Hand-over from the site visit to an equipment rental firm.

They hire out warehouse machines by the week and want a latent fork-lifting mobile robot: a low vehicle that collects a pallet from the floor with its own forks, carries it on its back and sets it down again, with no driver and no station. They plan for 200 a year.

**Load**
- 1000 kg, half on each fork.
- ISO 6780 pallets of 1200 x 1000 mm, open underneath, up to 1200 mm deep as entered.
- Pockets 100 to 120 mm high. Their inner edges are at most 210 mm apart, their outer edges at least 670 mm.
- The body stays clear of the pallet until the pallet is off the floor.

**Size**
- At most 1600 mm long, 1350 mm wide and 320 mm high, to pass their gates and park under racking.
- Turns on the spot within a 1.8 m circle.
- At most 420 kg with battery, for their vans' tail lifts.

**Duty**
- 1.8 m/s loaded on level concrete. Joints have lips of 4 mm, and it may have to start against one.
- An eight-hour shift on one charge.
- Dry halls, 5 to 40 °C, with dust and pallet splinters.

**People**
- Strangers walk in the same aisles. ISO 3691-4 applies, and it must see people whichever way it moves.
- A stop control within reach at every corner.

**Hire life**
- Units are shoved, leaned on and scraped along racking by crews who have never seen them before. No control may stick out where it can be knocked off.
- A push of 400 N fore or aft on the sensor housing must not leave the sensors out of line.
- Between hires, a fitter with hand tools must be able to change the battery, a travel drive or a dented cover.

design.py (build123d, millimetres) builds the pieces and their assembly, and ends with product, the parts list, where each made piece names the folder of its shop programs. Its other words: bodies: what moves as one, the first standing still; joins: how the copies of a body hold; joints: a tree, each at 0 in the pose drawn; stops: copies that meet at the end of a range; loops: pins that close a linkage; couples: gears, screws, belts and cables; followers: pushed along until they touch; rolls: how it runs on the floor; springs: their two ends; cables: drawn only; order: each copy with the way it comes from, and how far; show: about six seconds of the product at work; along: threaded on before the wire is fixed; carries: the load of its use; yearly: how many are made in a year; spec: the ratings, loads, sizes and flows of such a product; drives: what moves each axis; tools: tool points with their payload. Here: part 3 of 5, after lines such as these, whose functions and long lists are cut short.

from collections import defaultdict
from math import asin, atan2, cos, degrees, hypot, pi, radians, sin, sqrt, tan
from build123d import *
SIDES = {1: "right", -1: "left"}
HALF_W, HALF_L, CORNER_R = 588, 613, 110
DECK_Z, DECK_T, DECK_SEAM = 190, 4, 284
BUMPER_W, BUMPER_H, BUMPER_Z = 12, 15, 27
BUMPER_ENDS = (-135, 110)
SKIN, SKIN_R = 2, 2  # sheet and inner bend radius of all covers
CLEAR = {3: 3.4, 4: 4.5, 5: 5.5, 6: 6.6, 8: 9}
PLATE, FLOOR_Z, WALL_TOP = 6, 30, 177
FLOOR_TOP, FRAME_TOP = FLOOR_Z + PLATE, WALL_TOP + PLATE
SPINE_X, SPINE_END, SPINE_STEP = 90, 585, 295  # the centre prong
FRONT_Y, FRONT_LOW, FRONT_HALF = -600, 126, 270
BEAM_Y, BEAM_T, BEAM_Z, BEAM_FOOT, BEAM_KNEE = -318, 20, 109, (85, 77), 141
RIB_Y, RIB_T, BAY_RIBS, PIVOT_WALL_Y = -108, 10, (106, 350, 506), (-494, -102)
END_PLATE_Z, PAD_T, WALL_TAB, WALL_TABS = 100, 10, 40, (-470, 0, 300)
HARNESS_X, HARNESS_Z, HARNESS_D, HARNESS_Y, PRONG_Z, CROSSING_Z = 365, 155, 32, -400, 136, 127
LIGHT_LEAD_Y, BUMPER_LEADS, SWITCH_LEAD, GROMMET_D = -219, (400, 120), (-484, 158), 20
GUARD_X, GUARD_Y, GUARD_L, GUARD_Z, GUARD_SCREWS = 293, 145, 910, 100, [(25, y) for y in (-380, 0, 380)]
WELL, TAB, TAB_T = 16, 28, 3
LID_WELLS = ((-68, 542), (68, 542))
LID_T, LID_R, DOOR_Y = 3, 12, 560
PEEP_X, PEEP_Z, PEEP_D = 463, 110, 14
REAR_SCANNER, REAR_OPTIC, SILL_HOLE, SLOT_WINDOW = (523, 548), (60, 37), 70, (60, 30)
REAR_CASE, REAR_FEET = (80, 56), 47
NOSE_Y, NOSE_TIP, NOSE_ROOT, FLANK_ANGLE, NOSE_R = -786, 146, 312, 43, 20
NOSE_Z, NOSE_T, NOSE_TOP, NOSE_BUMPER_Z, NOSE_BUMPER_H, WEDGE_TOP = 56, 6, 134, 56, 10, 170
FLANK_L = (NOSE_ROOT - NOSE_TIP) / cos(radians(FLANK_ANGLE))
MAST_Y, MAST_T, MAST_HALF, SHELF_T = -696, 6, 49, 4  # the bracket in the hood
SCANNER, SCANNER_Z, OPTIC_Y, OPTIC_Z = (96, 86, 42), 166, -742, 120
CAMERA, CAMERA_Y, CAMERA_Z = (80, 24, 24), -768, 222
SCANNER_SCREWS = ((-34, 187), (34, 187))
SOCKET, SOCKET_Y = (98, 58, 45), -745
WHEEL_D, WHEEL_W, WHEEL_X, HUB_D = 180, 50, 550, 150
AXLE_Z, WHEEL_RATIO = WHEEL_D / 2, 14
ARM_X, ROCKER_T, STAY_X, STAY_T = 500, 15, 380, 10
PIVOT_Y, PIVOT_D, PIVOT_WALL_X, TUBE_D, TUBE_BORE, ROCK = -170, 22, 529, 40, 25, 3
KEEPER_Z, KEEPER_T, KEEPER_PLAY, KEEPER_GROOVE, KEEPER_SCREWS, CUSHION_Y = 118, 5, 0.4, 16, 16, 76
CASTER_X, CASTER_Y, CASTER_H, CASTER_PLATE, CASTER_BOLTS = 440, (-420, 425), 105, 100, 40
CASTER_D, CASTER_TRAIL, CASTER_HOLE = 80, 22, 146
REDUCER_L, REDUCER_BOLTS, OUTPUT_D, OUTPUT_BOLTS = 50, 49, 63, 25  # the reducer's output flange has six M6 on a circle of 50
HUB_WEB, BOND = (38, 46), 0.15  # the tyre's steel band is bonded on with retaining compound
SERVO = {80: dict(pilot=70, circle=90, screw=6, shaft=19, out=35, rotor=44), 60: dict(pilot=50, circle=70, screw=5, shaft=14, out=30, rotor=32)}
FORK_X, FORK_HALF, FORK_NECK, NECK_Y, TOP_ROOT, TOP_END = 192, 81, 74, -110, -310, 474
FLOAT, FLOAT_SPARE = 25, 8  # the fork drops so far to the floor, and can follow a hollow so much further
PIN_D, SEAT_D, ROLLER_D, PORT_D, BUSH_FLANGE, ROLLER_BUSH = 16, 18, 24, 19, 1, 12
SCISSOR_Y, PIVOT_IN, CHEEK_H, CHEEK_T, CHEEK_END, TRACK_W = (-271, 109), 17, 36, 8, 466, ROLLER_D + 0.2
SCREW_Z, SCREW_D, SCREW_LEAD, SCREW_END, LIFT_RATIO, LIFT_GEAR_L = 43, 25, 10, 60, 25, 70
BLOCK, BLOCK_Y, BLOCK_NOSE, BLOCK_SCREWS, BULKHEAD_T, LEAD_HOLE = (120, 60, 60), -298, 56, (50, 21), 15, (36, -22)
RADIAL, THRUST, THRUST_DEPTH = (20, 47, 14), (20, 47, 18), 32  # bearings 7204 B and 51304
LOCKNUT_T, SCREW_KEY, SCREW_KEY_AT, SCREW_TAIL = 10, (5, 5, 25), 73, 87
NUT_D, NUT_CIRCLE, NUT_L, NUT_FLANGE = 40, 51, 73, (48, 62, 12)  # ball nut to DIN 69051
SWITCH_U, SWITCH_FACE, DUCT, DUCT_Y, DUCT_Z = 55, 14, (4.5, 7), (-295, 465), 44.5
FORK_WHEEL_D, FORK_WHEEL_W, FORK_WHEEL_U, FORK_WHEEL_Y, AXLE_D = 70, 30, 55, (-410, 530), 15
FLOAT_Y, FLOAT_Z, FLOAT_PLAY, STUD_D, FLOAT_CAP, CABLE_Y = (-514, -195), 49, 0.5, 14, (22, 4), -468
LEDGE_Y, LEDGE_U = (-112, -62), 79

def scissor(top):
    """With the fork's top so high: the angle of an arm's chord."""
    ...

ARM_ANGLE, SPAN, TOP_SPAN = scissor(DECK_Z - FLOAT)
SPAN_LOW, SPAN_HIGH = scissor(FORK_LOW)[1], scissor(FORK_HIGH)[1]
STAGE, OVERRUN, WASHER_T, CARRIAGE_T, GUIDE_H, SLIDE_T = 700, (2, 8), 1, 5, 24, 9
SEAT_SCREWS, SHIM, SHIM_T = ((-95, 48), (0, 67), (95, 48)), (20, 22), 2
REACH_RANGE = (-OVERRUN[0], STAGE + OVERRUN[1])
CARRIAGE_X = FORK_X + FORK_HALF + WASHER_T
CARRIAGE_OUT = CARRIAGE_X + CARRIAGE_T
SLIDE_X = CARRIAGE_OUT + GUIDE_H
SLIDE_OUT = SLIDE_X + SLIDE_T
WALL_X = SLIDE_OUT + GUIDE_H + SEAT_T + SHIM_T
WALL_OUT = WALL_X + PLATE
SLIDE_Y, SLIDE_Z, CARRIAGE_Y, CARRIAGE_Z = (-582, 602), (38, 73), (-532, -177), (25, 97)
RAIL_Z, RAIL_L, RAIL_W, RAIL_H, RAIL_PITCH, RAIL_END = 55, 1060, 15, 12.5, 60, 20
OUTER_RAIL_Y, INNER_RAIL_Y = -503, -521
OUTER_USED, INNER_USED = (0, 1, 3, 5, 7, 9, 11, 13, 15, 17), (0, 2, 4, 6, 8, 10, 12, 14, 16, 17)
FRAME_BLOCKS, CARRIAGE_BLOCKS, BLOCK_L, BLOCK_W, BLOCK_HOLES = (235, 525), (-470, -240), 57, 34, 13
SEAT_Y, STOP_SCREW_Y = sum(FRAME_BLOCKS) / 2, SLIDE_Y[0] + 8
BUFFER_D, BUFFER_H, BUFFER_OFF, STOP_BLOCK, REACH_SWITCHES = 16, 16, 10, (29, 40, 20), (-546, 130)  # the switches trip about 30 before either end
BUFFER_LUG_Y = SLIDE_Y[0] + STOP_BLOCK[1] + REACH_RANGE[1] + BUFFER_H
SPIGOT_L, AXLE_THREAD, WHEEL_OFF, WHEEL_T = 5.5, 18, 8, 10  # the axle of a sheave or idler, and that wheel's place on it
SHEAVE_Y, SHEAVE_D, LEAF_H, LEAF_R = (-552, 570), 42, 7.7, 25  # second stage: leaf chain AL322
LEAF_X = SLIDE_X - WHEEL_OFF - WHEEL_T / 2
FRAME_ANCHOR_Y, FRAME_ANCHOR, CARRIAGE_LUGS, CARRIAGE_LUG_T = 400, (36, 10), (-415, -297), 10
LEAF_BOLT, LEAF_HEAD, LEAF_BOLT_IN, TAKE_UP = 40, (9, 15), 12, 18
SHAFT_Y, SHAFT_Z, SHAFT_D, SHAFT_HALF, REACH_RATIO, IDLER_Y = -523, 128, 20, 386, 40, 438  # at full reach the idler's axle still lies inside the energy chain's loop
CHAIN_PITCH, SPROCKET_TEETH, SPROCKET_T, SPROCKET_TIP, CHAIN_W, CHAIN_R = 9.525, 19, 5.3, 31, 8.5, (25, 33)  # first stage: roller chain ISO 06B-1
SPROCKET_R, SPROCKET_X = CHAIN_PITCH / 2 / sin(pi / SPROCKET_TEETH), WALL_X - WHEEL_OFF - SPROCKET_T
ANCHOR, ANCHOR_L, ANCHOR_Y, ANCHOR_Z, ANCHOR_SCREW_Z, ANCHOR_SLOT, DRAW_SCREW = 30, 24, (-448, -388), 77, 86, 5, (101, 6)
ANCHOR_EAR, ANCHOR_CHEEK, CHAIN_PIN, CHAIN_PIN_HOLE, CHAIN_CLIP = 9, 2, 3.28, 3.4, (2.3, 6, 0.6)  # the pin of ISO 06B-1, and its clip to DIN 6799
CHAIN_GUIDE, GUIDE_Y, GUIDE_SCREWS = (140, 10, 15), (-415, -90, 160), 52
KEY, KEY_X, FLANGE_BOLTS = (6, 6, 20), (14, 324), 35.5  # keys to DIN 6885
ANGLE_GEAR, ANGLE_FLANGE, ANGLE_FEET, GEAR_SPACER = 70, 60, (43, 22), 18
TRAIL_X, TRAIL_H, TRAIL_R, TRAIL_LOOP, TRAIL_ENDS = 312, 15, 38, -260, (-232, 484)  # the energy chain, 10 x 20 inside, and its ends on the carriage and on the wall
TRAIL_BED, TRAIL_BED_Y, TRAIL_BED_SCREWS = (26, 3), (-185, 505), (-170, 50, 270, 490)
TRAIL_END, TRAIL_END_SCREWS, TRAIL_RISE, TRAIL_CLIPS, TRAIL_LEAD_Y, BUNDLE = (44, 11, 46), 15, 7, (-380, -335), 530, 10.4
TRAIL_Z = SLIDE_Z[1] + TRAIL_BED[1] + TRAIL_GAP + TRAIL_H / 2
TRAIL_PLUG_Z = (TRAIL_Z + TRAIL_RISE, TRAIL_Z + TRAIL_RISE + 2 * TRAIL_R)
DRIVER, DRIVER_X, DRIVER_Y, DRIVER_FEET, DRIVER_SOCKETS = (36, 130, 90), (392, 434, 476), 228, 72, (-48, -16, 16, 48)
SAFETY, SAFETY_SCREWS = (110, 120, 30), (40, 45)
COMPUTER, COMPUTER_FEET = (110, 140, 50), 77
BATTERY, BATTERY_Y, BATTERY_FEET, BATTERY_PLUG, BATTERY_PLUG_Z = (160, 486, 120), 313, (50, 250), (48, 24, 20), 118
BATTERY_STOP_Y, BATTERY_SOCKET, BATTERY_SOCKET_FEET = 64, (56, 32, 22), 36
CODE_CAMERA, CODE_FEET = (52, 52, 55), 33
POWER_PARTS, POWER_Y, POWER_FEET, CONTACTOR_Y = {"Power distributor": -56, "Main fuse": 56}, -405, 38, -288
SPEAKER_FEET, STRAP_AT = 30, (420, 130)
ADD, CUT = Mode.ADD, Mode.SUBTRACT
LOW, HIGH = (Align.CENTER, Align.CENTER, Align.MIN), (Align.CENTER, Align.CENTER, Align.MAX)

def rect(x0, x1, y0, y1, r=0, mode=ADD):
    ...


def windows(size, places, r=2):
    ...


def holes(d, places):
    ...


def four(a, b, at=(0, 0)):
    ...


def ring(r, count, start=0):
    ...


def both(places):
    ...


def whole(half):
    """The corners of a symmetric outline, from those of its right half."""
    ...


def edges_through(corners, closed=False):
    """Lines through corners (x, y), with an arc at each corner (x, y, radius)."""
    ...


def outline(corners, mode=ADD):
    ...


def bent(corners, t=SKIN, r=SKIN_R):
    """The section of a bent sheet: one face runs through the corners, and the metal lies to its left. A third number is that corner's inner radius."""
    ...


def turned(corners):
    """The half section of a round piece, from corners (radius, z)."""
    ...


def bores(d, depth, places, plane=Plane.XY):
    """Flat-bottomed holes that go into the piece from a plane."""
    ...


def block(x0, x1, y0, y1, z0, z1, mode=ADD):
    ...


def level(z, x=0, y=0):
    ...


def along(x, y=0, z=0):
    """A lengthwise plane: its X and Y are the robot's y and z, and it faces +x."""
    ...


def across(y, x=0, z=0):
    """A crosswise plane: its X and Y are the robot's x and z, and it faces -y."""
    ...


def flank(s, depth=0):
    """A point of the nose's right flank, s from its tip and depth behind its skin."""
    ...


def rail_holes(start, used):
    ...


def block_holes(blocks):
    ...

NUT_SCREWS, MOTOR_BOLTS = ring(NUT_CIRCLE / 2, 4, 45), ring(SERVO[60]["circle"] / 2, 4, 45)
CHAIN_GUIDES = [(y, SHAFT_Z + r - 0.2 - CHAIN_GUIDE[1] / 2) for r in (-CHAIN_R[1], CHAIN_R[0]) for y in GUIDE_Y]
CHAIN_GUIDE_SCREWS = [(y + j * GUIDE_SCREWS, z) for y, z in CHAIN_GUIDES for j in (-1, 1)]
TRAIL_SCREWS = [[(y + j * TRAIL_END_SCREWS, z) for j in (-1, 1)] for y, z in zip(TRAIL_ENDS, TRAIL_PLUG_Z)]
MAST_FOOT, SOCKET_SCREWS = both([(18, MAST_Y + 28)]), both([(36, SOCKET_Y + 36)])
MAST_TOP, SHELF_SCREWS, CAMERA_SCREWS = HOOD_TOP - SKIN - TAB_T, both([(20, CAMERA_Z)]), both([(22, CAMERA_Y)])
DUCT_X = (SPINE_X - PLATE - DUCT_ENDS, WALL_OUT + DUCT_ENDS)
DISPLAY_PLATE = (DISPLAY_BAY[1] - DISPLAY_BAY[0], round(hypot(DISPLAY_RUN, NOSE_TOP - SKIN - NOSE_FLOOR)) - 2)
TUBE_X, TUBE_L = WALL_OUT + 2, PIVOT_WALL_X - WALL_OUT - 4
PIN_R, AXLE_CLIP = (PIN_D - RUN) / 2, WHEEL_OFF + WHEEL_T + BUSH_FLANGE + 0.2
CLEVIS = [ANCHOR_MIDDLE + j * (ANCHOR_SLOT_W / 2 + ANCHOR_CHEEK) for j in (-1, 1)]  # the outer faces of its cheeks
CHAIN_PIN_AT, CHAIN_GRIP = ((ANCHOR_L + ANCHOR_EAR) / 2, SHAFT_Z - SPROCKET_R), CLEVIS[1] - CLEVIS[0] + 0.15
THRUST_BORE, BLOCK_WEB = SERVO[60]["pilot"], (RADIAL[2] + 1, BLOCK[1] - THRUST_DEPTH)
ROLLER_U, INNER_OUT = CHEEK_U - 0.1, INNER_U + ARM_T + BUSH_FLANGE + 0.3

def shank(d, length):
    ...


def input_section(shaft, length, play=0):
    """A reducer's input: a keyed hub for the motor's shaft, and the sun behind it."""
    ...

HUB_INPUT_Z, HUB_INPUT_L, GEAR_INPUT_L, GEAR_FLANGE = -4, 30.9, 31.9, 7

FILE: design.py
def kingpin_section(play=0):
    return turned([(0, 86 - 3 * play), (24 + play, 86 - 3 * play), (24 + play, 92 + 3 * play), (15 + play, 92 + 3 * play), (15 + play, CASTER_H - 6), (0, CASTER_H - 6)])


def make_caster_top():
    with BuildPart() as top:
        with BuildSketch(level(CASTER_H)):
            RectangleRounded(CASTER_PLATE, CASTER_PLATE, 8)
            holes(CLEAR[8], four(CASTER_BOLTS, CASTER_BOLTS))
        extrude(amount=-6)
        revolve(kingpin_section())
    return top.part


def make_caster_fork():
    with BuildPart() as fork:
        revolve(turned([(0, CASTER_D + 3), (38, CASTER_D + 3), (42, CASTER_D + 7), (42, CASTER_H - 6.1), (0, CASTER_H - 6.1)]))
        with BuildSketch(along(0)):
            outline([(-26, CASTER_D + 4), (CASTER_TRAIL - 10, 25, 12), (CASTER_TRAIL + 16, 25, 12), (36, CASTER_D + 4)])
            holes(16.06, [(CASTER_TRAIL, CASTER_D / 2)])
        extrude(amount=6, both=True)
        revolve(kingpin_section(0.03), mode=CUT)
    return fork.part


def make_caster_wheels():
    r = CASTER_D / 2
    half = [(8, 6.2), (r, 6.2, 3), (r, 30, 3), (20, 30), (18, 27), (0, 27)]
    with BuildPart() as wheels:
        revolve(turned(half + [(p[0], -p[1], *p[2:]) for p in reversed(half)]))
    return wheels.part


def hollow_output(r, z0, z1, play=0):
    """A reducer's output sleeve, with the collar that its bearings hold."""
    m = (z0 + z1) / 2
    return turned([(0, z0 - 3 * play), (r + play, z0 - 3 * play), (r + play, m - 8 - 3 * play), (r + 7 + play, m - 8 - 3 * play), (r + 7 + play, m + 8 + 3 * play),
                   (r + play, m + 8 + 3 * play), (r + play, z1), (0, z1)])


def make_angle_reducer():
    """The hollow output lies along Z, the motor toward +X, the feet toward -Y."""
    h, motor = ANGLE_GEAR / 2, along(ANGLE_FLANGE)
    with BuildPart() as housing:
        Box(ANGLE_GEAR, ANGLE_GEAR, ANGLE_GEAR)
        block(h, ANGLE_FLANGE, -30, 30, -30, 30)
        block(-h, h, -h, 6 - h, -ANGLE_FEET[0] - 8, ANGLE_FEET[0] + 8)
        bores(CLEAR[6], 6, four(ANGLE_FEET[1], ANGLE_FEET[0]), Plane((0, 6 - h, 0), (1, 0, 0), (0, 1, 0)))
        bores(SERVO[60]["pilot"], 3.5, [(0, 0)], motor)
        bores(5, 12, ring(SERVO[60]["circle"] / 2, 4, 45), motor)
        bores(20, 6, [(0, 0)], motor)
        bores(15, 40, [(0, 0)], motor)
        revolve(hollow_output(16, -h, h, 0.03), mode=CUT)
        revolve(Plane((ANGLE_FLANGE - 5, 0, 0), (0, 1, 0), (-1, 0, 0)) * input_section(SERVO[60]["shaft"], GEAR_INPUT_L, 0.03), Axis.X, mode=CUT)
    return housing.part


def make_angle_output():
    with BuildPart() as sleeve:
        revolve(hollow_output(16, -ANGLE_GEAR / 2, ANGLE_GEAR / 2))
        Hole(SHAFT_D / 2 + 0.01)
        block(-KEY[0] / 2, KEY[0] / 2, 0, SHAFT_D / 2 + 2.8, -ANGLE_GEAR, ANGLE_GEAR, CUT)
    return sleeve.part


def make_lift_reducer():
    """The output face is at z = 0, and the motor hangs below."""
    motor = Plane((0, 0, -LIFT_GEAR_L), (1, 0, 0), (0, 0, -1))
    with BuildPart() as housing:
        with BuildSketch():
            RectangleRounded(60, 60, 4)
            holes(CLEAR[5], MOTOR_BOLTS)
        extrude(amount=-GEAR_FLANGE)
        Cylinder(28, LIFT_GEAR_L, align=HIGH)
        with BuildSketch(motor):
            RectangleRounded(60, 60, 4)
        extrude(amount=-12)
        Cylinder(THRUST_BORE / 2 - 0.01, 3, align=LOW)
        bores(SERVO[60]["pilot"], 3.5, [(0, 0)], motor)
        bores(5, 12, ring(SERVO[60]["circle"] / 2, 4, 45), motor)
        bores(20, 6, [(0, 0)], motor)
        bores(15, 40, [(0, 0)], motor)
        revolve(hollow_output(12, -33, 3, 0.03), mode=CUT)
        revolve(Pos(0, 0, 5 - LIFT_GEAR_L) * input_section(SERVO[60]["shaft"], GEAR_INPUT_L, 0.03), mode=CUT)
    return housing.part


def make_lift_output():
    with BuildPart() as sleeve:
        revolve(hollow_output(12, -33, 3))
        bores(16.02, 32, [(0, 0)], level(3))
        block(-2.5, 2.5, 0, 10.3, -29, 3, CUT)
    return sleeve.part


SCREW_JOURNAL = BLOCK[1] - THRUST_DEPTH + THRUST[2]
SCREW_THREAD_END = SCREW_JOURNAL + LOCKNUT_T + 0.5


def make_ball_screw():
    """The shoulder is at z = 0; below it the journal, the locknut's thread and the keyed end. A spanner holds the flats at the free end."""
    end = SCREW_END - BLOCK_Y
    with BuildPart() as screw:
        revolve(turned([(0, -SCREW_TAIL), (7.5, -SCREW_TAIL), (8, 0.5 - SCREW_TAIL), (8, -SCREW_THREAD_END), (9.5, -SCREW_THREAD_END), (10, 0.5 - SCREW_THREAD_END), (10, 0),
                        (SCREW_D / 2, 0), (SCREW_D / 2, end - 12), (10, end - 12), (10, end - 1), (9, end), (0, end)]))
        for s in SIDES:
            block(s * 8.5, s * 11, -10, 10, end - 12, end, CUT)
        with BuildSketch(Plane((0, 5, -SCREW_KEY_AT), (0, 0, 1), (0, 1, 0))):
            SlotOverall(SCREW_KEY[2], SCREW_KEY[0] - 0.02)  # P9
        extrude(amount=4, mode=CUT)
    return screw.part


def make_ball_nut():
    """The flange's bearing face is at z = 0."""
    with BuildPart() as nut:
        with BuildSketch():
            Circle(NUT_FLANGE[1] / 2)
            Rectangle(*NUT_FLANGE[:2], mode=Mode.INTERSECT)
            holes(CLEAR[6], NUT_SCREWS)
        extrude(amount=NUT_FLANGE[2])
        Cylinder(NUT_D / 2 - 0.02, NUT_L, align=HIGH)
        Hole(SCREW_D / 2 + 0.03)
    return nut.part


def make_fork_wheel():
    r, w = FORK_WHEEL_D / 2, FORK_WHEEL_W / 2
    with BuildPart() as wheel:
        revolve(turned([(11.03, -w), (r, -w, 3), (r, w, 3), (11.03, w), (11.03, 6.1), (14.03, 6.1), (14.03, -6.1), (11.03, -6.1)]))
    return wheel.part


def make_fork_wheel_bearing():
    w = FORK_WHEEL_W / 2 + 1
    with BuildPart() as races:
        revolve(turned([(AXLE_D / 2, -w), (11, -w), (11, -6), (14, -6), (14, 6), (11, 6), (11, w), (AXLE_D / 2, w)]))
    return races.part


def rail_section(play=0):
    w = RAIL_W / 2 + play
    outline(whole([(w, 0), (w, 4), (w - 2, 6), (w - 2, 8), (w, 10 - play), (w, RAIL_H + play)]), CUT if play else ADD)


def make_rail():
    """Lies on z = 0 and runs along X."""
    places = [(y, 0) for y in rail_holes(0, range(RAIL_L // RAIL_PITCH + 1))]
    with BuildPart() as rail:
        with BuildSketch(along(0)):
            rail_section()
        extrude(amount=RAIL_L)
        bores(CLEAR[4], RAIL_H, places, level(RAIL_H))
        bores(7.5, 5.5, places, level(RAIL_H))
    return rail.part


def make_rail_block():
    with BuildPart() as runner:
        with BuildSketch(along(0)):
            rect(-BLOCK_W / 2, BLOCK_W / 2, 4.5, GUIDE_H)
            rail_section(0.03)
        extrude(amount=BLOCK_L / 2, both=True)
        bores(4, 6, four(BLOCK_HOLES, BLOCK_HOLES), level(GUIDE_H))
    return runner.part


def sprocket_teeth():
    Circle(SPROCKET_TIP)
    holes(6.6, ring(SPROCKET_R, SPROCKET_TEETH, 90))


def make_idler_sprocket():
    with BuildPart() as sprocket:
        with BuildSketch():
            sprocket_teeth()
        extrude(amount=SPROCKET_T)
        Cylinder(15, WHEEL_T, align=LOW)
        Hole(SEAT_D / 2)
    return sprocket.part


SPROCKET_HUB = (40, 18)


def make_hub_sprocket():
    with BuildPart() as sprocket:
        with BuildSketch():
            sprocket_teeth()
        extrude(amount=SPROCKET_T)
        Cylinder(SPROCKET_HUB[0] / 2, SPROCKET_HUB[1], align=HIGH)
        Hole(SHAFT_D / 2 + 0.01)
        block(-KEY[0] / 2, KEY[0] / 2, 0, SHAFT_D / 2 + 2.8, -SPROCKET_HUB[1], SPROCKET_T, CUT)
        bores(5, 8, [(0, SPROCKET_HUB[1] / 2)], Plane((0, SPROCKET_HUB[0] / 2, 0), (1, 0, 0), (0, 1, 0)))
    return sprocket.part


def make_chain():
    side_plate = (CHAIN_W - SPROCKET_T) / 2
    with BuildPart() as chain:
        for z, width, inner in ((-side_plate, CHAIN_W, SPROCKET_TIP), (-side_plate, side_plate - 0.3, CHAIN_R[0]), (SPROCKET_T + 0.3, side_plate - 0.3, CHAIN_R[0])):
            with BuildSketch(level(z)):
                SlotCenterToCenter(IDLER_Y - SHAFT_Y, 2 * CHAIN_R[1])
                SlotCenterToCenter(IDLER_Y - SHAFT_Y, 2 * inner, mode=CUT)
            extrude(amount=width)
        run = (IDLER_Y - SHAFT_Y) / 2 - CHAIN_R[0]
        for way in (-1, 1):
            block(-run, run, way * CHAIN_R[0], way * CHAIN_R[1], 0, SPROCKET_T)
        block(CHAIN_PITCH - run, run - CHAIN_PITCH, -SPROCKET_R - CHAIN_PIN_HOLE / 2, -SPROCKET_R + CHAIN_PIN_HOLE / 2, -CHAIN_W, CHAIN_W, CUT)
    return chain.part


def make_chain_pin():
    """z = 0 under its head."""
    r, groove, clip_end = CHAIN_PIN / 2, CHAIN_CLIP[0] / 2, CHAIN_GRIP + CHAIN_CLIP[2] + 0.05
    with BuildPart() as pin:
        revolve(turned([(0, -1), (2.5, -1), (2.5, 0), (r, 0), (r, CHAIN_GRIP), (groove, CHAIN_GRIP), (groove, clip_end), (r, clip_end), (r, clip_end + 0.7), (r - 0.3, clip_end + 1), (0, clip_end + 1)]))
    return pin.part


def insert_section(play=0):
    return turned([(0, 1 - 3 * play), (14 + play, 1 - 3 * play), (14 + play, 5 - 3 * play), (18 + play, 5 - 3 * play), (18 + play, 11 + 3 * play), (14 + play, 11 + 3 * play), (14 + play, 23), (0, 23)])


def make_flange_bearing():
    with BuildPart() as housing:
        with BuildSketch():
            outline([(0, -31, 26), (FLANGE_BOLTS + 26, 0, 11), (0, 31, 26), (-FLANGE_BOLTS - 26, 0, 11)])
            holes(CLEAR[8], both([(FLANGE_BOLTS, 0)]))
        extrude(amount=8)
        Cylinder(26, 16, align=LOW)
        Hole(11)
        revolve(insert_section(0.03), mode=CUT)
    return housing.part


def make_bearing_insert():
    with BuildPart() as insert:
        revolve(insert_section())
        Hole(SHAFT_D / 2)
        bores(4, 5, [(0, -19.5)], Plane((0, 14, 0), (1, 0, 0), (0, 1, 0)))
    return insert.part


def make_leaf_bolt():
    """A leaf chain's anchor bolt; z = 0 under its clevis."""
    d, length = LEAF_HEAD
    with BuildPart() as bolt:
        revolve(turned([*shank(6, LEAF_BOLT), (3, 0), (d / 2, 0), (d / 2, length - 1), (d / 2 - 1, length), (0, length)]))
    return bolt.part


def make_trail_end():
    """Holds the energy chain's last link, and grips and turns its cables. It stands on z = 0, with its screws along X."""
    length, thin, out = TRAIL_END
    with BuildPart() as end:
        block(-length / 2, length / 2, -thin / 2, thin / 2, 0, out)
        block(-length / 2, length / 2, -TRAIL_RISE - TRAIL_H / 2, 0, out - TRAIL_BED[0], out)
        bores(3, 8, both([(TRAIL_END_SCREWS, 0)]), Plane((0, 0, 0), (1, 0, 0), (0, 0, -1)))
    return end.part


def make_cable_clip():
    with BuildPart() as clip:
        with BuildSketch(along(0)):
            rect(-BUNDLE / 2 - 0.6, BUNDLE / 2 + 0.6, 0, BUNDLE + 1.6)
            windows((BUNDLE, BUNDLE), [(0, BUNDLE / 2 + 0.8)], 1)
            rect(-1.5, 1.5, BUNDLE / 2, 2 * BUNDLE, mode=CUT)
        extrude(amount=7, both=True)
    return clip.part

def make_cable_duct():
    """Stands on z = 0 and runs along X."""
    with BuildPart() as duct:
        with BuildSketch(along(0)):
            rect(-DUCT[1] / 2, DUCT[1] / 2, 0, DUCT[0])
            rect(0.6 - DUCT[1] / 2, DUCT[1] / 2 - 0.6, 0.6, DUCT[0] - 0.6, mode=CUT)
        extrude(amount=(DUCT_Y[1] - DUCT_Y[0]) / 2, both=True)
    return duct.part


# ---------------------------------------------------------------- bought electrics


def footed_box(size, feet, r=3, screw=5, foot=3):
    """A case that stands on z = 0, with a foot for each screw."""
    with BuildPart() as case:
        with BuildSketch():
            RectangleRounded(*size[:2], r)
        extrude(amount=size[2])
        with BuildSketch():
            for x, y in feet:
                rect(min(x, 0) - 7, max(x, 0) + 7, min(y, 0) - 7, max(y, 0) + 7, 2)
            holes(CLEAR[screw], feet)
        extrude(amount=foot)
    return case.part


def make_driver():
    with BuildPart() as driver:
        add(footed_box(DRIVER, [(0, -DRIVER_FEET), (0, DRIVER_FEET)]))
        for y in DRIVER_SOCKETS:  # keyed sockets: motor, supply, signals, safe torque off
            block(-8, 8, y - 12, y + 12, DRIVER[2], DRIVER[2] + 6)
    return driver.part


def make_brake_chopper():
    with BuildPart() as chopper:
        add(footed_box(DRIVER, [(0, -DRIVER_FEET), (0, DRIVER_FEET)]))
        with Locations(*both([(DRIVER[0] / 2, 0, z) for z in range(15, DRIVER[2] - 5, 10)])):  # cooling ribs
            Box(12, DRIVER[1], 5, mode=CUT)
        for y in DRIVER_SOCKETS[1::2]:  # keyed sockets: the supply in and on, and the lift's branch
            block(-8, 8, y - 12, y + 12, DRIVER[2], DRIVER[2] + 6)
    return chopper.part


def make_computer():
    return footed_box(COMPUTER, [(0, -COMPUTER_FEET), (0, COMPUTER_FEET)])


def make_safety_controller():
    """Hangs by its upper face, at z = 0."""
    with BuildPart() as case:
        with BuildSketch():
            RectangleRounded(*SAFETY[:2], 3)
        extrude(amount=-SAFETY[2])
        bores(4, 8, four(*SAFETY_SCREWS))
    return case.part


def make_battery():
    length, (plug_w, plug_h, plug_l), z = BATTERY[1], BATTERY_PLUG, BATTERY_PLUG_Z - FLOOR_TOP
    with BuildPart() as battery:
        add(footed_box(BATTERY, four(*BATTERY_FEET), 5, 6, 4))
        block(-plug_w / 2, plug_w / 2, -length / 2 - plug_l, -length / 2, z - plug_h / 2, z + plug_h / 2)
        with BuildSketch(level(z - 16)):  # the handle
            outline(whole([(42, length / 2), (42, length / 2 + 24, 8)]))
            outline(whole([(37, length / 2), (37, length / 2 + 19, 3)]), CUT)
        extrude(amount=16)
    return battery.part


def make_battery_socket():
    with BuildPart() as socket:
        add(footed_box(BATTERY_SOCKET, both([(BATTERY_SOCKET_FEET, 0)]), 2))
        Box(BATTERY_PLUG[0] + 0.6, BATTERY_PLUG[1] + 0.6, 9, align=LOW, mode=CUT)
    return socket.part


def make_code_camera():
    with BuildPart() as camera:
        add(footed_box(CODE_CAMERA, both([(CODE_FEET, 0)])))
        revolve(turned([(9, 0), (20, 0), (20, 4), (9, 4)]), mode=CUT)  # ring light round the lens
    return camera.part


def make_power_part(height):
    with BuildPart() as part:
        add(footed_box((44, 60, height), [(0, -POWER_FEET), (0, POWER_FEET)]))
        with Locations((0, -16, height), (0, 16, height)):
            Cylinder(6, 6, align=LOW)
    return part.part


def make_speaker():
    return footed_box((46, 46, 24), both([(SPEAKER_FEET, 0)]), 20)


def make_earthing_strap():
    with BuildPart() as strap:
        with BuildSketch(along(0)):
            bent([(-10, 0), (10, 0), (24, 2 - FLOOR_Z)], 2, 4)
        extrude(amount=9, both=True)
        Hole(CLEAR[5] / 2)
    return strap.part


def make_antenna():
    with BuildPart() as antenna:
        Box(80, 20, 3, align=LOW)
    return antenna.part


def make_nose_scanner():
    """Hangs head down; the origin is under its case, on the axis of the optic."""
    w, depth, h = SCANNER
    back = MAST_Y - OPTIC_Y
    with BuildPart() as scanner:
        with BuildSketch():
            outline(whole([(w / 2 - 12, back - depth, 6), (w / 2, back - depth + 12, 6), (w / 2, back)]))
        extrude(amount=h)
        with BuildSketch(across(back - depth, z=h / 2)):  # the rim of the status window
            RectangleRounded(44, h - 10, 3)
            RectangleRounded(42, h - 12, 2, mode=CUT)
        extrude(amount=-0.8, mode=CUT)
        drop = OPTIC_Z - SCANNER_Z
        revolve(turned([(0, 0), (36, 0), (36, -8), (33, -10), (27, drop + 12), (27, drop + 3), (24, drop), (0, drop)]))
        bores(5, 10, [(-x, z - SCANNER_Z) for x, z in SCANNER_SCREWS], Plane((0, back, 0), (-1, 0, 0), (0, 1, 0)))
    return scanner.part


def make_depth_camera():
    w, depth, h = CAMERA
    with BuildPart() as camera:
        with BuildSketch(across(depth / 2, z=h / 2)):
            SlotOverall(w, h)
        extrude(amount=depth)
        block(-30, 30, -depth / 2 + 3, depth / 2, -6, 2)
        bores(9, 1.5, [(x, h / 2) for x in (-28, -13, 13, 28)], across(-depth / 2))
        bores(4, 9, [(x, 0) for x, _ in CAMERA_SCREWS], Plane((0, 0, -6), (1, 0, 0), (0, 0, -1)))
    return camera.part


def make_charging_socket():
    with BuildPart() as socket:
        add(footed_box(SOCKET, [(x, y - SOCKET_Y) for x, y in SOCKET_SCREWS], 2))
        block(-44, 44, -SOCKET[1] / 2, 6 - SOCKET[1] / 2, 5, SOCKET[2] - 5, CUT)
        block(-SOCKET[0] / 2, SOCKET[0] / 2, 4 - SOCKET[1] / 2, 5.5 - SOCKET[1] / 2, SOCKET[2] - 1, SOCKET[2], CUT)  # the seam of the front frame
    return socket.part


def make_rear_scanner():
    """The origin is on the face that it stands on, with the optic below."""
    r, high, optic, low = REAR_CASE[0] / 2, REAR_CASE[1], REAR_OPTIC[0] / 2, -REAR_OPTIC[1]
    with BuildPart() as scanner:
        with BuildSketch():
            RectangleRounded(2 * REAR_FEET + 14, 14, 2)
            holes(CLEAR[4], both([(REAR_FEET, 0)]))
        extrude(amount=3)
        revolve(turned([(0, low), (optic - 7, low), (optic - 4, low + 3), (optic, -8), (optic, 0), (r, 0), (r, high, 3), (0, high)]))
    return scanner.part


def panel_part(head, d, length):
    """What mounts through a panel: the head's section above z = 0, and a threaded barrel below."""
    with BuildPart() as part:
        revolve(turned([(0, -length), (d / 2 - 1, -length), (d / 2, 1 - length), (d / 2, 0), *head]))
    return part.part


def make_stop_button():
    return panel_part([(14.5, 0), (14.5, 5), (11, 6), (11, 11), (17, 12), (17, 19, 3), (0, 22)], 22, 36)


def make_push_button():
    return panel_part([(11, 0), (11, 3), (9.5, 4), (9, 4), (9, 7, 1.5), (0, 7)], 19, 32)


def make_key_switch():
    with BuildPart() as switch:
        add(panel_part([(11, 0), (11, 4), (9, 6), (0, 6)], 19, 32))
        with BuildSketch(along(0)):
            outline(whole([(3, 6), (3, 11), (9, 14, 2), (9, 26, 4)]))
        extrude(amount=1, both=True)
    return switch.part


def make_round_socket():
    """The service socket and the fork tip sensors."""
    return panel_part([(11, 0), (11, 4), (8, 5), (7, 5), (7, 3.5), (0, 3.5)], 19, 22)


def make_main_switch():
    with BuildPart() as switch:
        add(panel_part([(20, 0), (20, 6), (0, 6)], 22, 24))
        with BuildSketch():
            RectangleRounded(56, 56, 4)
        extrude(amount=4)
        with BuildSketch(level(6)):
            SlotOverall(48, 13, rotation=90)
        extrude(amount=14)
    return switch.part


def make_display():
    with BuildPart() as display:
        with BuildSketch():
            RectangleRounded(DISPLAY_PLATE[0] - 12, DISPLAY_PLATE[1] - 10, 3)
        extrude(amount=5)
        block(-47, 47, -27, 27, 4.5, 5, CUT)
    return display.part


def make_obstacle_sensor():
    with BuildPart() as sensor:
        revolve(turned([(0, -24), (11, -24), (11, 0), (PEEP_D / 2 - 0.2, 0), (PEEP_D / 2 - 0.2, 1), (0, 1)]))
    return sensor.part


def make_proximity_switch(d=8, length=36):  # fine thread, sensing face at z = 0
    with BuildPart() as switch:
        Cylinder(d / 2, length, align=LOW)
    return switch.part


def make_flat_switch():
    with BuildPart() as switch:
        block(-6, 6, -5, SWITCH_FACE + 9, 0, 5)
        block(-6, 6, 5, SWITCH_FACE + 9, 5, 10)
        Hole(CLEAR[3] / 2)
    return switch.part


def safety_edge(corners, height=BUMPER_H):
    """A rubber switch profile that lies to the right of a line."""
    path = Wire(edges_through(corners))
    start, way = Vector(*corners[0]), (Vector(*corners[1][:2]) - Vector(*corners[0])).normalized()
    with BuildPart() as edge:
        with BuildSketch(Plane(start, way.cross(Vector(0, 0, 1)), -way)):
            outline([(0, 0), (BUMPER_W, 0, height / 3), (BUMPER_W, height, height / 3), (0, height)])
        sweep(path=path)
    return edge.part


def make_front_bumper():
    return safety_edge([(-HALF_W, BUMPER_ENDS[0]), (-HALF_W, -HALF_L, CORNER_R), (HALF_W, -HALF_L, CORNER_R), (HALF_W, BUMPER_ENDS[0])])


def make_rear_bumper():
    return safety_edge([(HALF_W, BUMPER_ENDS[1]), (HALF_W, HALF_L, CORNER_R), (WALL_X, HALF_L)])


def make_nose_bumper():
    x, y = flank(FLANK_L)
    return safety_edge([(-x, y), (-NOSE_TIP, NOSE_Y, NOSE_R + SKIN), (NOSE_TIP, NOSE_Y, NOSE_R + SKIN), (x, y)], NOSE_BUMPER_H)


# ---------------------------------------------------------------- where each copy sits, in the order of assembly

AT, BODIES, JOINS = defaultdict(list), {"chassis": []}, []
JOINTS, COUPLES, LOOPS, STOPS, FOLLOWERS, DRIVES, WHEELS, TOOLS = [], [], [], [], [], [], [], []
X, Y, Z = Vector(1, 0, 0), Vector(0, 1, 0), Vector(0, 0, 1)
SLIDES = {1: "reach", -1: "left slide"}


def put(piece, plane, body="chassis", **joins):
    """Places a copy and gives its name. weld=[copies], press=... and so on join it to copies that are there."""
    AT[piece].append(plane.location)
    copy = f"{piece}-{len(AT[piece])}"
    BODIES.setdefault(body, []).append(copy)
    JOINS.extend([copy, other, how] for how, others in joins.items() for other in ([others] if isinstance(others, str) else others))
    return copy


def side(plane, s, t=None):
    """The same place on side s: for a piece that is symmetric about its YZ plane or has a mirrored twin; with t, for a plate so thick, turned over."""
    if s > 0:
        return plane
    o, x, z = (Vector(-v.X, v.Y, v.Z) for v in (plane.origin, plane.x_dir, plane.z_dir))
    return Plane(o, -x, z) if t is None else Plane(o + z * t, x, -z)


def facing(point, way):
    return Plane(Vector(point), z_dir=Vector(way))


def shifted(plane, by):
    return Plane(plane.origin + Vector(by), plane.x_dir, plane.z_dir)


def fit(copies, *moves):
    """A step of assembly; the moves lead from the copies' place outward."""
    step = {"put": [copies] if isinstance(copies, str) else list(copies)}
    if len(moves) == 1:
        return {**step, "from": list(moves[0].normalized()), "travel": moves[0].length}
    return {**step, "path": [list(m) for m in moves]} if moves else step


def group(name, steps, *moves):
    return [{"group": name, "steps": steps}, fit(f"@{name}", *moves)]


def screws(piece, plane, places, body="chassis", s=1, travel=30, room=()):
    """Screws whose heads bear on the plane, which is given for the right side. All but those of the boards are precoated."""
    piece += "" if piece == "Button screw M3x6" else ", thread lock"
    seats = [side(facing(plane.from_local_coords(p), plane.z_dir), s) for p in places]
    return fit([put(piece, seat, body) for seat in seats], seats[0].z_dir * travel, *room)


def joint(name, kind, on, at, axis, span=None, **more):
    JOINTS.append({"name": name, "type": kind, "on": on, "moves": name, "at": list(at), "axis": list(axis), **({"range": list(span)} if span else {}), **more})


def couple(follows, drive, ratio, between=None, **more):
    COUPLES.append({"follows": follows, "drive": drive, "ratio": ratio, **({"between": between} if between else {}), **more})


def servo(kind, size, plane, on, rotor):
    """A motor on its flange, its keyed shaft in a reducer's input."""
    s = SERVO[size]
    pair = [put(f"{kind} motor", plane, on), put(f"{kind} motor rotor", plane, rotor)]
    back = Plane(plane.origin - plane.z_dir * 7, plane.x_dir, -plane.z_dir)
    joint(rotor, "hinge", on, plane.origin, plane.z_dir)
    return pair, [fit(pair, -plane.z_dir * 60), screws(f"Cap screw M{s['screw']}x16", back, ring(s["circle"] / 2, 4, 45), on, travel=170)]


def panel_mount(piece, nut, plane, t, body="chassis", room=()):
    """A button or socket through a panel, with its ring nut behind."""
    out = plane.z_dir
    return [fit(put(piece, plane, body), out * 60), fit(put(nut, Plane(plane.origin - out * t, plane.x_dir, -out), body), -out * 38, *room)]


def clinch_nuts(sheet, places):
    """Pressed into a level sheet from below."""
    return fit([put("Clinch nut M4", facing(p, -Z), press=sheet) for p in places], -Z * 20)


def on_wall(s, y=0, z=0):
    """A place on the inner face of a side wall; Y points up."""
    return side(Plane((WALL_X, y, z), -Y, -X), s)


def clip(point, way, free, body):
    """A retaining washer that stands on a point of its shaft, and comes off toward free."""
    return put("E-clip 12", Plane(point, -free, way), body)


def frame_steps():
    floor = put("Floor plate", level(FLOOR_Z))
    front = put("Front wall", across(FRONT_Y), weld=floor)
    walls = {s: put("Side wall", side(along(WALL_X), s, PLATE), weld=[floor, front]) for s in SIDES}
    spine = [put("Centre wall", side(along(SPINE_X - PLATE), s, PLATE), weld=[floor, front]) for s in SIDES]
    steps = [fit(floor), fit(front, Z * 200), fit(spine, Z * 200), fit(walls.values(), Z * 200),
             fit([put("Gearbox shelf", level(SHAFT_Z - ANGLE_GEAR / 2 - GEAR_SPACER - PLATE, 0, SHAFT_Y), weld=spine), put("Battery stop", across(BATTERY_STOP_Y), weld=spine),
                  put("Battery bar", level(WALL_TOP - LID_T - TAB_T - PLATE, 0, LID_WELLS[0][1]), weld=spine)], Z * 200)]
    beam = put("Cross beam", across(BEAM_Y), weld=[floor, *walls.values(), *spine])
    ducts = {s: put("Harness duct", level(CROSSING_Z, s * sum(DUCT_X) / 2, HARNESS_Y), weld=[walls[s], inner]) for s, inner in zip(SIDES, spine)}
    steps += [fit(beam, Z * 200), *[fit(duct, X * s * 520) for s, duct in ducts.items()]]
    under_top, pivots = [beam, *spine, *walls.values()], {}
    for s, wall in walls.items():
        rib = put("Rocker rib", side(across(RIB_Y), s, RIB_T), weld=[floor, wall])
        bays = [put("Bay rib", side(across(y), s, PLATE), weld=[floor, wall]) for y in BAY_RIBS]
        pivot = pivots[s] = put("Pivot wall", side(along(PIVOT_WALL_X), s, PLATE), weld=[floor, beam, rib])
        bridge = put("Caster bridge", side(level(CASTER_H, CASTER_X, CASTER_Y[1]), s, 10), weld=[wall, *bays[1:]])
        end = put("Slot end plate", side(across(HALF_L - 2), s, PLATE), weld=wall)
        pad = put("Bearing pad", side(along(WALL_OUT), s, PAD_T), weld=wall)
        inside = [put("Buffer lug", side(across(BUFFER_LUG_Y + PAD_T), s, PAD_T), weld=wall),
                  put("Frame anchor", side(level(RAIL_Z - LEAF_R - FRAME_ANCHOR[1] / 2, 0, FRAME_ANCHOR_Y), s, FRAME_ANCHOR[1]), weld=floor)]
        steps += [fit([rib, *bays, end, pad], Z * 200), fit([pivot, bridge], Z * 200), fit(inside, -X * s * 70)]
        under_top += [pivot, rib, *bays]
    top = put("Top frame", level(WALL_TOP), weld=under_top)
    middle = sum(LEDGE_Y) / 2
    pads = {s: [put("Ledge pad", level(FRAME_TOP, s * (FORK_X + j * (LEDGE_U + 9)), middle), weld=top) for j in SIDES] for s in SIDES}
    steps += [fit(top, Z * 50), fit(pads[1] + pads[-1], Z * 50)]
    for s in SIDES:
        grommets = ((pivots[s], PIVOT_WALL_X + PLATE, LIGHT_LEAD_Y, HARNESS_Z), (walls[s], WALL_OUT, TRAIL_LEAD_Y, TRAIL_Z + 2 * TRAIL_R))
        steps += [fit([put("Grommet", facing((s * x, y, z), X * s), press=wall) for wall, x, y, z in grommets], X * s * 70),
                  *[fit(put("Duct liner", Plane((s * x, HARNESS_Y, CROSSING_Z), Y, way), press=ducts[s]), way * 20, Z * 80) for x, way in zip(DUCT_X, (-X * s, X * s))]]
    steps.append(fit(put("Grommet", facing((SPINE_X, *SWITCH_LEAD), X), press=spine[0]), X * 70))
    return steps, floor, top, pads


def caster(name, on, x, y, way):
    top = put("Caster plate and kingpin", level(0, x, y), on)
    fork = put("Caster fork", level(0, x, y), f"{name} caster")
    wheels = put("Caster wheels", along(x, y + CASTER_TRAIL, CASTER_D / 2), f"{name} caster wheel")
    joint(f"{name} caster", "hinge", on, (x, y, CASTER_H - 15), Z)
    joint(f"{name} caster wheel", "hinge", f"{name} caster", (x, y + CASTER_TRAIL, CASTER_D / 2), X)
    WHEELS.append([f"{name} caster wheel", wheels])
    return [fit([top, fork, wheels], way), screws("Cap screw M8x16", facing((x, y, CASTER_H - 6), -Z), four(CASTER_BOLTS, CASTER_BOLTS), on, travel=110)]


def travel_steps(s):
    """The rocker with its drive module and front caster, and the rear caster."""
    name, out = SIDES[s], X * s
    rocker, wheel, rotor = f"{name} rocker", f"{name} wheel", f"{name} wheel rotor"
    tube = put("Rocker tube", side(along(TUBE_X, PIVOT_Y, AXLE_Z), s), rocker)
    stay = put("Rocker stay", side(along(STAY_X), s, STAY_T), rocker, weld=tube)
    arm = put("Rocker arm", side(along(ARM_X), s, ROCKER_T), rocker, weld=tube)
    plate = put("Rocker plate", side(level(CASTER_H, CASTER_X, CASTER_Y[0]), s, 10), rocker, weld=[stay, arm])
    steps = [fit(tube), fit(stay, -out * 80), fit(arm, out * 80), fit(plate, Z * 80)]
    for x, way in ((TUBE_X, -1), (TUBE_X + TUBE_L, 1)):
        steps.append(fit(put("Rocker bush", facing((s * x, PIVOT_Y, AXLE_Z), out * way), rocker, press=tube), out * way * 40))
    face, flange = along(ARM_X + ROCKER_T, 0, AXLE_Z), Plane((ARM_X, 0, AXLE_Z), -Z, X)  # the motor's plug faces aft, clear of the harness above it
    housing, output = put("Wheel reducer", side(face, s), rocker), put("Wheel reducer output", side(face, s), wheel)
    sun = put("Wheel reducer input", side(flange.offset(ROCKER_T + HUB_INPUT_Z), s), rotor)
    steps += [fit([housing, output, sun], out * 60), screws("Cap screw M8x20", face.offset(8), ring(REDUCER_BOLTS, 4), rocker, s, 60)]
    motor, more = servo("Wheel", 80, side(flange, s), rocker, rotor)
    inner = along(WHEEL_X - WHEEL_W / 2, 0, AXLE_Z)
    hub = put("Wheel hub", side(inner, s), wheel)
    tyre = put("Tyre", side(inner, s), wheel, glue=hub)
    steps += more + group(f"{name} drive wheel", [fit(hub), fit(tyre, out * 60)], out * 60)
    steps += [screws("Cap screw M6x16", inner.offset(HUB_WEB[1]), ring(OUTPUT_BOLTS, 6), wheel, s), *caster(f"{name} front", rocker, s * CASTER_X, CASTER_Y[0], -Z * 120)]
    cushions = [put("Rocker cushion", level(FLOOR_TOP, s * (ARM_X + ROCKER_T / 2), PIVOT_Y + j * CUSHION_Y)) for j in (1, -1)]
    keeper = along(PIVOT_WALL_X + PLATE, PIVOT_Y, KEEPER_Z)
    joint(rocker, "hinge", "chassis", (s * CASTER_X, PIVOT_Y, AXLE_Z), X, (-ROCK, ROCK), holds_by="load")
    joint(wheel, "hinge", rocker, (s * WHEEL_X, 0, AXLE_Z), X)
    couple(rotor, wheel, s * WHEEL_RATIO, [sun, output], unit=True)
    STOPS.extend({"joint": rocker, "at": at, "between": [arm, cushion]} for at, cushion in zip((-ROCK, ROCK), cushions))
    DRIVES.append({"joint": wheel, "by": motor, "rated": 32, "peak": 95, "speed": 1280, "brake": True})
    WHEELS.insert(0, [wheel, tyre])
    return [fit(cushions, Z * 200), *group(f"{name} drive module", steps, Z * 250), fit(put("Rocker pin", side(along(WALL_X, PIVOT_Y, AXLE_Z), s)), out * 260),
            fit(put("Keeper plate", side(keeper, s)), Z * 8, out * 80), screws("Cap screw M6x12", keeper.offset(KEEPER_T), both([(KEEPER_SCREWS, 0)]), s=s, travel=60),
            *caster(f"{name} rear", "chassis", s * CASTER_X, CASTER_Y[1], -Z * 150)]


def chain_wheel(piece, name, axle, on, free, *room):
    """A sheave or an idler with its bush, on the axle that stands on this plane."""
    way, seat = axle.z_dir, axle.offset(WHEEL_OFF)
    wheel = put(piece, seat, name)
    joint(name, "hinge", on, seat.origin + way * WHEEL_T / 2, X)
    bushed = [fit(wheel), fit(put("Arm bush", seat.offset(WHEEL_T), name, press=wheel), way * 20)]
    return [*group(f"{name} set", bushed, way * 70, *room), fit(clip(axle.offset(AXLE_CLIP).origin, way, free, on), free * 40)], wheel


def carriage_steps(s):
    """The carriage with the lugs and tensioning bolts of both leaf chains, and the moving end of the energy chain."""
    body, out = f"{SIDES[s]} carriage", X * s
    plate = put(body.capitalize(), side(along(CARRIAGE_X), s), body)
    steps = [fit(plate), fit([put("Carriage lug", side(across(y + CARRIAGE_LUG_T / 2), s, CARRIAGE_LUG_T), body, weld=plate) for y in CARRIAGE_LUGS], out * 30)]
    for way, y in zip((-Y, Y), CARRIAGE_LUGS):
        eye = Vector(s * LEAF_X, y, RAIL_Z + LEAF_R)
        bolt = [fit(put("Leaf chain bolt", facing(eye + way * (CARRIAGE_LUG_T / 2 + TAKE_UP), way), body)), fit(put("Thin nut M6", facing(eye + way * CARRIAGE_LUG_T / 2, way), body), -way * 30)]
        steps += [*group(f"{body} bolt at {y}", bolt, way * 25, out * 30),
                  fit(put("Lock nut M6", facing(eye - way * CARRIAGE_LUG_T / 2, -way), body), -way * 20, out * 30)]
    face = along(CARRIAGE_OUT, 0, TRAIL_PLUG_Z[0])
    held = [put("Energy chain end", side(shifted(face, Y * TRAIL_ENDS[0]), s), body), *[put("Cable clip", side(shifted(face, Y * y), s), body, glue=plate) for y in TRAIL_CLIPS]]
    return [*steps, fit(held, out * 60), screws("Countersunk screw M3x10", Plane((CARRIAGE_X, 0, 0), Y, -X), [(y, -z) for y, z in TRAIL_SCREWS[0]], body, s)], plate


def slide_steps(s):
    """The intermediate slide with both rails, and the carriage on it."""
    name, out = SIDES[s], X * s
    slide, carriage = SLIDES[s], f"{name} carriage"
    bar = put("Slide bar", side(along(SLIDE_X), s, SLIDE_T), slide)
    stop, nose = (put(piece, side(level(RAIL_Z - STOP_BLOCK[2] / 2), s, STOP_BLOCK[2]), slide) for piece in ("Stop block", "Slide nose"))
    axles, inner = [facing((s * SLIDE_X, y, RAIL_Z), -out) for y in SHEAVE_Y], Plane((SLIDE_X, 0, 0), -Y, -X)
    steps = [fit(bar), fit([stop, nose], out * 40), screws("Button screw M6x20", inner, [(-STOP_SCREW_Y, RAIL_Z)], slide, s), fit([put("Chain axle", p, slide) for p in axles], -out * 20),
             screws("Countersunk screw M6x45", along(SLIDE_OUT + STOP_BLOCK[0]), [(SHEAVE_Y[0], RAIL_Z)], slide, s, 60),
             screws("Countersunk screw M6x25", along(SLIDE_OUT + RAIL_H), [(SHEAVE_Y[1], RAIL_Z)], slide, s)]
    for way, x, start, used, blocks, body in ((1, SLIDE_OUT, OUTER_RAIL_Y, OUTER_USED, FRAME_BLOCKS, "chassis"), (-1, SLIDE_X, INNER_RAIL_Y, INNER_USED, CARRIAGE_BLOCKS, carriage)):
        face = Plane((s * x, 0, RAIL_Z), Y, out * way)
        runners = [put("Rail block", shifted(face, Y * y), body) for y in blocks]
        steps += [fit([put("Profile rail", shifted(face, Y * start), slide), *runners], out * way * 40),
                  {**screws("Cap screw M4x14", face.offset(RAIL_H - 5.5), [(y, 0) for y in rail_holes(start, used)], slide), "aside": dict.fromkeys(runners, [0, -25 if way > 0 else 15, 0])}]
    seat = on_wall(s, SEAT_Y).offset(SHIM_T)
    steps += [fit(put("Seat bar", seat), out * 40), screws("Cap screw M4x12", along(WALL_X - SHIM_T), block_holes(FRAME_BLOCKS), s=s)]
    for end, axle in zip(("front", "rear"), axles):
        steps += chain_wheel("Sheave", f"{name} {end} sheave", axle, slide, Z)[0]
    anchors = [put("Chain anchor", side(along(SLIDE_OUT, y), s), slide) for y in ANCHOR_Y]
    steps += [fit(anchors, out * 40), screws("Button screw M8x20", inner, [(-y, ANCHOR_SCREW_Z) for y in ANCHOR_Y], slide, s),
              fit(put("Slide tray", Plane((s * TRAIL_X, 0 if s > 0 else sum(TRAIL_BED_Y), SLIDE_Z[1]), out, Z), slide), Z * 20),
              screws("Countersunk screw M3x8", level(SLIDE_Z[1] + TRAIL_BED[1], SLIDE_X + SLIDE_T / 2), [(0, y) for y in TRAIL_BED_SCREWS], slide, s)]
    aside, plate = carriage_steps(s)
    steps += [*group(f"{name} carriage set", aside, -out * 60), screws("Countersunk screw M4x10", Plane((CARRIAGE_X, 0, 0), Y, -X), [(y, -z) for y, z in block_holes(CARRIAGE_BLOCKS)], carriage, s)]

    buffers = [put("Reach buffer", facing((s * SLIDE_OUT, FRONT_Y, RAIL_Z), Y)), put("Reach buffer", facing((s * (WALL_X - BUFFER_OFF), BUFFER_LUG_Y, RAIL_Z), -Y))]
    guides = [put("Chain guide", on_wall(s, *p)) for p in CHAIN_GUIDES]
    over_duct = guides.pop(len(GUIDE_Y))
    before = [fit(buffers[0], Y * 30), fit(buffers[1], -Y * 30), fit(guides, -out * 100, -Z * 200), fit(over_duct, -out * 30, -Y * 30, Z * 100),
              screws("Countersunk screw M3x20", Plane((WALL_X - CHAIN_GUIDE[2], 0, 0), -Y, -X), [(-y, z) for y, z in CHAIN_GUIDE_SCREWS], s=s),
              fit(put("Energy chain end", on_wall(s, TRAIL_ENDS[1], TRAIL_PLUG_Z[1])), -out * 60), screws("Button screw M3x10", along(WALL_OUT), TRAIL_SCREWS[1], s=s),
              *[fit(put("Leaf chain bolt", facing(Vector(s * LEAF_X, FRAME_ANCHOR_Y, RAIL_Z - LEAF_R) + way * (FRAME_ANCHOR[0] / 2 + LEAF_BOLT - LEAF_BOLT_IN), way)), way * 30) for way in (-Y, Y)]]
    switches = []
    for y in REACH_SWITCHES:
        switches += [fit(put("Proximity switch", facing((s * (SLIDE_OUT + STOP_BLOCK[0] + 2.5), y, RAIL_Z), out)), out * 20), fit(put("Thin nut M8x1", facing((s * WALL_OUT, y, RAIL_Z), out)), out * 35)]
    joint(slide, "slide", "chassis", (s * WALL_X, FRAME_BLOCKS[0], RAIL_Z), Y, REACH_RANGE, after={"right lift": CLEAR_LIFT, "left lift": CLEAR_LIFT})
    joint(carriage, "slide", slide, (s * SLIDE_X, CARRIAGE_BLOCKS[0], RAIL_Z), Y, REACH_RANGE)
    couple(carriage, slide, 1, cable=True)  # two leaf chains round the sheaves, one for each way
    STOPS.extend({"joint": slide, "at": at, "between": [stop, buffer]} for at, buffer in zip(REACH_RANGE, buffers))
    shims = [fit(put("Shim pack", side(Plane((WALL_X, SEAT_Y + y, z), Y if z > RAIL_Z else -Y, -X), s)), *([Z * 22, -Y * 60, -out * 150, -Z * 200] if z > RAIL_Z else [-Z * 60])) for y, z in SEAT_SCREWS]
    return [*before, *group(f"{name} slide set", steps, -out * 100, Y * 1300), *shims, screws("Cap screw M8x20", along(WALL_OUT, SEAT_Y), SEAT_SCREWS, s=s), *switches], anchors[0], plate


def anchor_steps(s):
    """With the chain threaded, a pin goes through each anchor from the fork's side and is clipped; then a screw draws the anchors together."""
    slide, out, draw, steps = SLIDES[s], X * s, Vector(s * (SLIDE_OUT + DRAW_SCREW[1]), 0, DRAW_SCREW[0]), []
    for way, y in zip((-Y, Y), ANCHOR_Y):
        head = Vector(s * (SLIDE_OUT + CLEVIS[0]), y, CHAIN_PIN_AT[1]) + way * CHAIN_PIN_AT[0]
        steps += [fit(put("Chain pin", facing(head, out), slide), -out * 20, way * 15, Z * 120), fit(put("E-clip 2.3", Plane(head + out * CHAIN_GRIP, -way, out), slide), way * 20)]
    return [*steps, fit(put("Cap screw M6x100", facing(draw + Y * (ANCHOR_Y[1] + ANCHOR_L / 2), Y), slide), Y * 110, Z * 3, -out * 100, -Z * 200),
            fit(put("Lock nut M6", facing(draw + Y * (ANCHOR_Y[0] - ANCHOR_L / 2), -Y), slide), -Y * 20)]


def reach_steps():
    """One motor draws both slides, by a cross shaft and two roller chains."""
    axis, top = along(0, SHAFT_Y, SHAFT_Z), SHAFT_Z + SHAFT_D / 2 - 3.5
    shaft = put("Cross shaft", level(SHAFT_Z, 0, SHAFT_Y), "reach shaft")
    housing, output = put("Reach reducer", axis), put("Reach reducer output", axis, "reach shaft")
    sun = put("Reach reducer input", across(SHAFT_Y + ANGLE_FLANGE - 5, 0, SHAFT_Z), "reach rotor")
    motor, more = servo("Reach", 60, across(SHAFT_Y + ANGLE_FLANGE, 0, SHAFT_Z), "chassis", "reach rotor")
    key = lambda x: fit(put("Key 6x6x20", level(top, x, SHAFT_Y), "reach shaft", press=shaft), Z * 20)
    aside, steps, after, parts = [fit(shaft), key(KEY_X[0]), key(-KEY_X[0]), fit([housing, output, sun], X * 420), *more], [], [], {}
    joint("reach shaft", "hinge", "chassis", axis.origin, X)
    for s in SIDES:
        out, seat = X * s, side(along(WALL_OUT + PAD_T, SHAFT_Y, SHAFT_Z), s)
        driver = put("Hub sprocket", side(along(SPROCKET_X, SHAFT_Y, SHAFT_Z), s), "reach shaft")
        aside += [key(s * KEY_X[1]), fit(driver, out * 90), fit(put("Set screw M5x8", level(top + KEY[1] + 8, s * (SPROCKET_X - SPROCKET_HUB[1] / 2), SHAFT_Y), "reach shaft"), Z * 20)]
        slide, anchor, plate = slide_steps(s)
        idling, idler = chain_wheel("Idler sprocket", f"{SIDES[s]} idler", on_wall(s, IDLER_Y, SHAFT_Z), "chassis", -Y, -Z * 200)
        chain = put("Chain", side(along(SPROCKET_X, (SHAFT_Y + IDLER_Y) / 2, SHAFT_Z), s, SPROCKET_T))
        guard = put("Chain guard", Plane((s * GUARD_X, GUARD_Y, 0), out, Z))
        nuts = clinch_nuts(guard, [(s * (GUARD_X + x), GUARD_Y + y, WALL_TOP - SKIN) for x, y in GUARD_SCREWS])
        cap = along(WALL_OUT, IDLER_Y, SHAFT_Z)
        steps += [fit(put("Chain axle", on_wall(s, IDLER_Y, SHAFT_Z)), -out * 70), fit(put("Float cap", side(cap, s)), out * 30), screws("Countersunk screw M6x12", cap.offset(FLOAT_CAP[1]), [(0, 0)], s=s),
                  *idling, *slide]
        after += [fit([put("Flange bearing", seat), put("Flange bearing insert", seat, "reach shaft")], out * 40),
                  screws("Cap screw M8x16", seat.offset(8), both([(FLANGE_BOLTS, 0)]), travel=40, room=[-Y * 160]),
                  fit(put("Set screw M4x5", level(SHAFT_Z + SHAFT_D / 2 + 5, s * (WALL_OUT + PAD_T + 19.5), SHAFT_Y), "reach shaft"), Z * 20), {"put": [chain], "in_place": "threaded"},
                  *anchor_steps(s),
                  *group(f"{SIDES[s]} guard", [fit(guard), nuts], -Z, -out * 60, -Z * 200),
                  screws("Countersunk screw M4x10", level(FRAME_TOP, GUARD_X, GUARD_Y), GUARD_SCREWS, s=s)]
        parts[s] = dict(anchor=anchor, plate=plate, driver=driver, chain=chain)
        couple(f"{SIDES[s]} idler", "reach shaft", 1, [idler, driver], belt=chain)
    right, left, per_degree = parts[1], parts[-1], pi * SPROCKET_R / 180
    couple("reach shaft", "reach", 1 / per_degree, [right["driver"], right["anchor"]], belt=right["chain"])
    couple("left slide", "reach shaft", per_degree, [left["anchor"], left["driver"]], belt=left["chain"])
    couple("reach rotor", "reach shaft", REACH_RATIO, [sun, output], unit=True)
    DRIVES.append({"joint": "reach", "by": motor, "rated": 1600, "peak": 4000, "speed": 150, "brake": True})  # 0.3 m/s at the forks
    foot = level(SHAFT_Z - ANGLE_GEAR / 2, 0, SHAFT_Y)
    feet = [fit([put("Gearbox spacer", shifted(foot.offset(-GEAR_SPACER), p)) for p in four(*ANGLE_FEET)], Z * 120), *group("reach drive", aside, Z * 120),
            screws("Cap screw M6x30", foot.offset(6), four(*ANGLE_FEET), travel=100)]
    return steps + feet + after, {s: parts[s]["plate"] for s in SIDES}


CLEAR_LIFT = round(SPAN - scissor(DECK_Z + 8)[1], 1)  # the wheels are down and the top is off its ledges
LIFT_RANGE = (round(SPAN - SPAN_LOW, 1), round(SPAN - SPAN_HIGH, 1))


def in_fork(s, plane, j=1, t=None):
    """A place in the fork of side s; j is the side within the fork."""
    return shifted(side(plane, j, t), (s * FORK_X, 0, FLOAT))


def pivot(s, u, y, z, way=1):
    """A place on a crosswise pin of a fork, u from the fork's middle. It faces away from the middle, or toward it."""
    return facing((s * FORK_X + u, y, FLOAT + z), X * (way if u >= 0 else -way))


def roller(piece, s, j, y, z, body, *moves):
    wheel = put(piece, pivot(s, j * ROLLER_U, y, z), body)
    bush = put("Roller bush", pivot(s, j * (ROLLER_U + CHEEK_T - ROLLER_BUSH), y, z), body, press=wheel)
    return group(f"{wheel} set", [fit(wheel), fit(bush, X * j * 20)], -X * j * 20, *moves), wheel

def shaft_steps(piece, s, y, z, clips, body):
    """A shaft through both arms of a pair, with a clip at each end."""
    return [fit(put(piece, pivot(s, 0, y, z), body), X * 180), fit([clip(pivot(s, u, y, z).origin, pivot(s, u, y, z).z_dir, -Z, body) for u in clips], -Z * 60)]
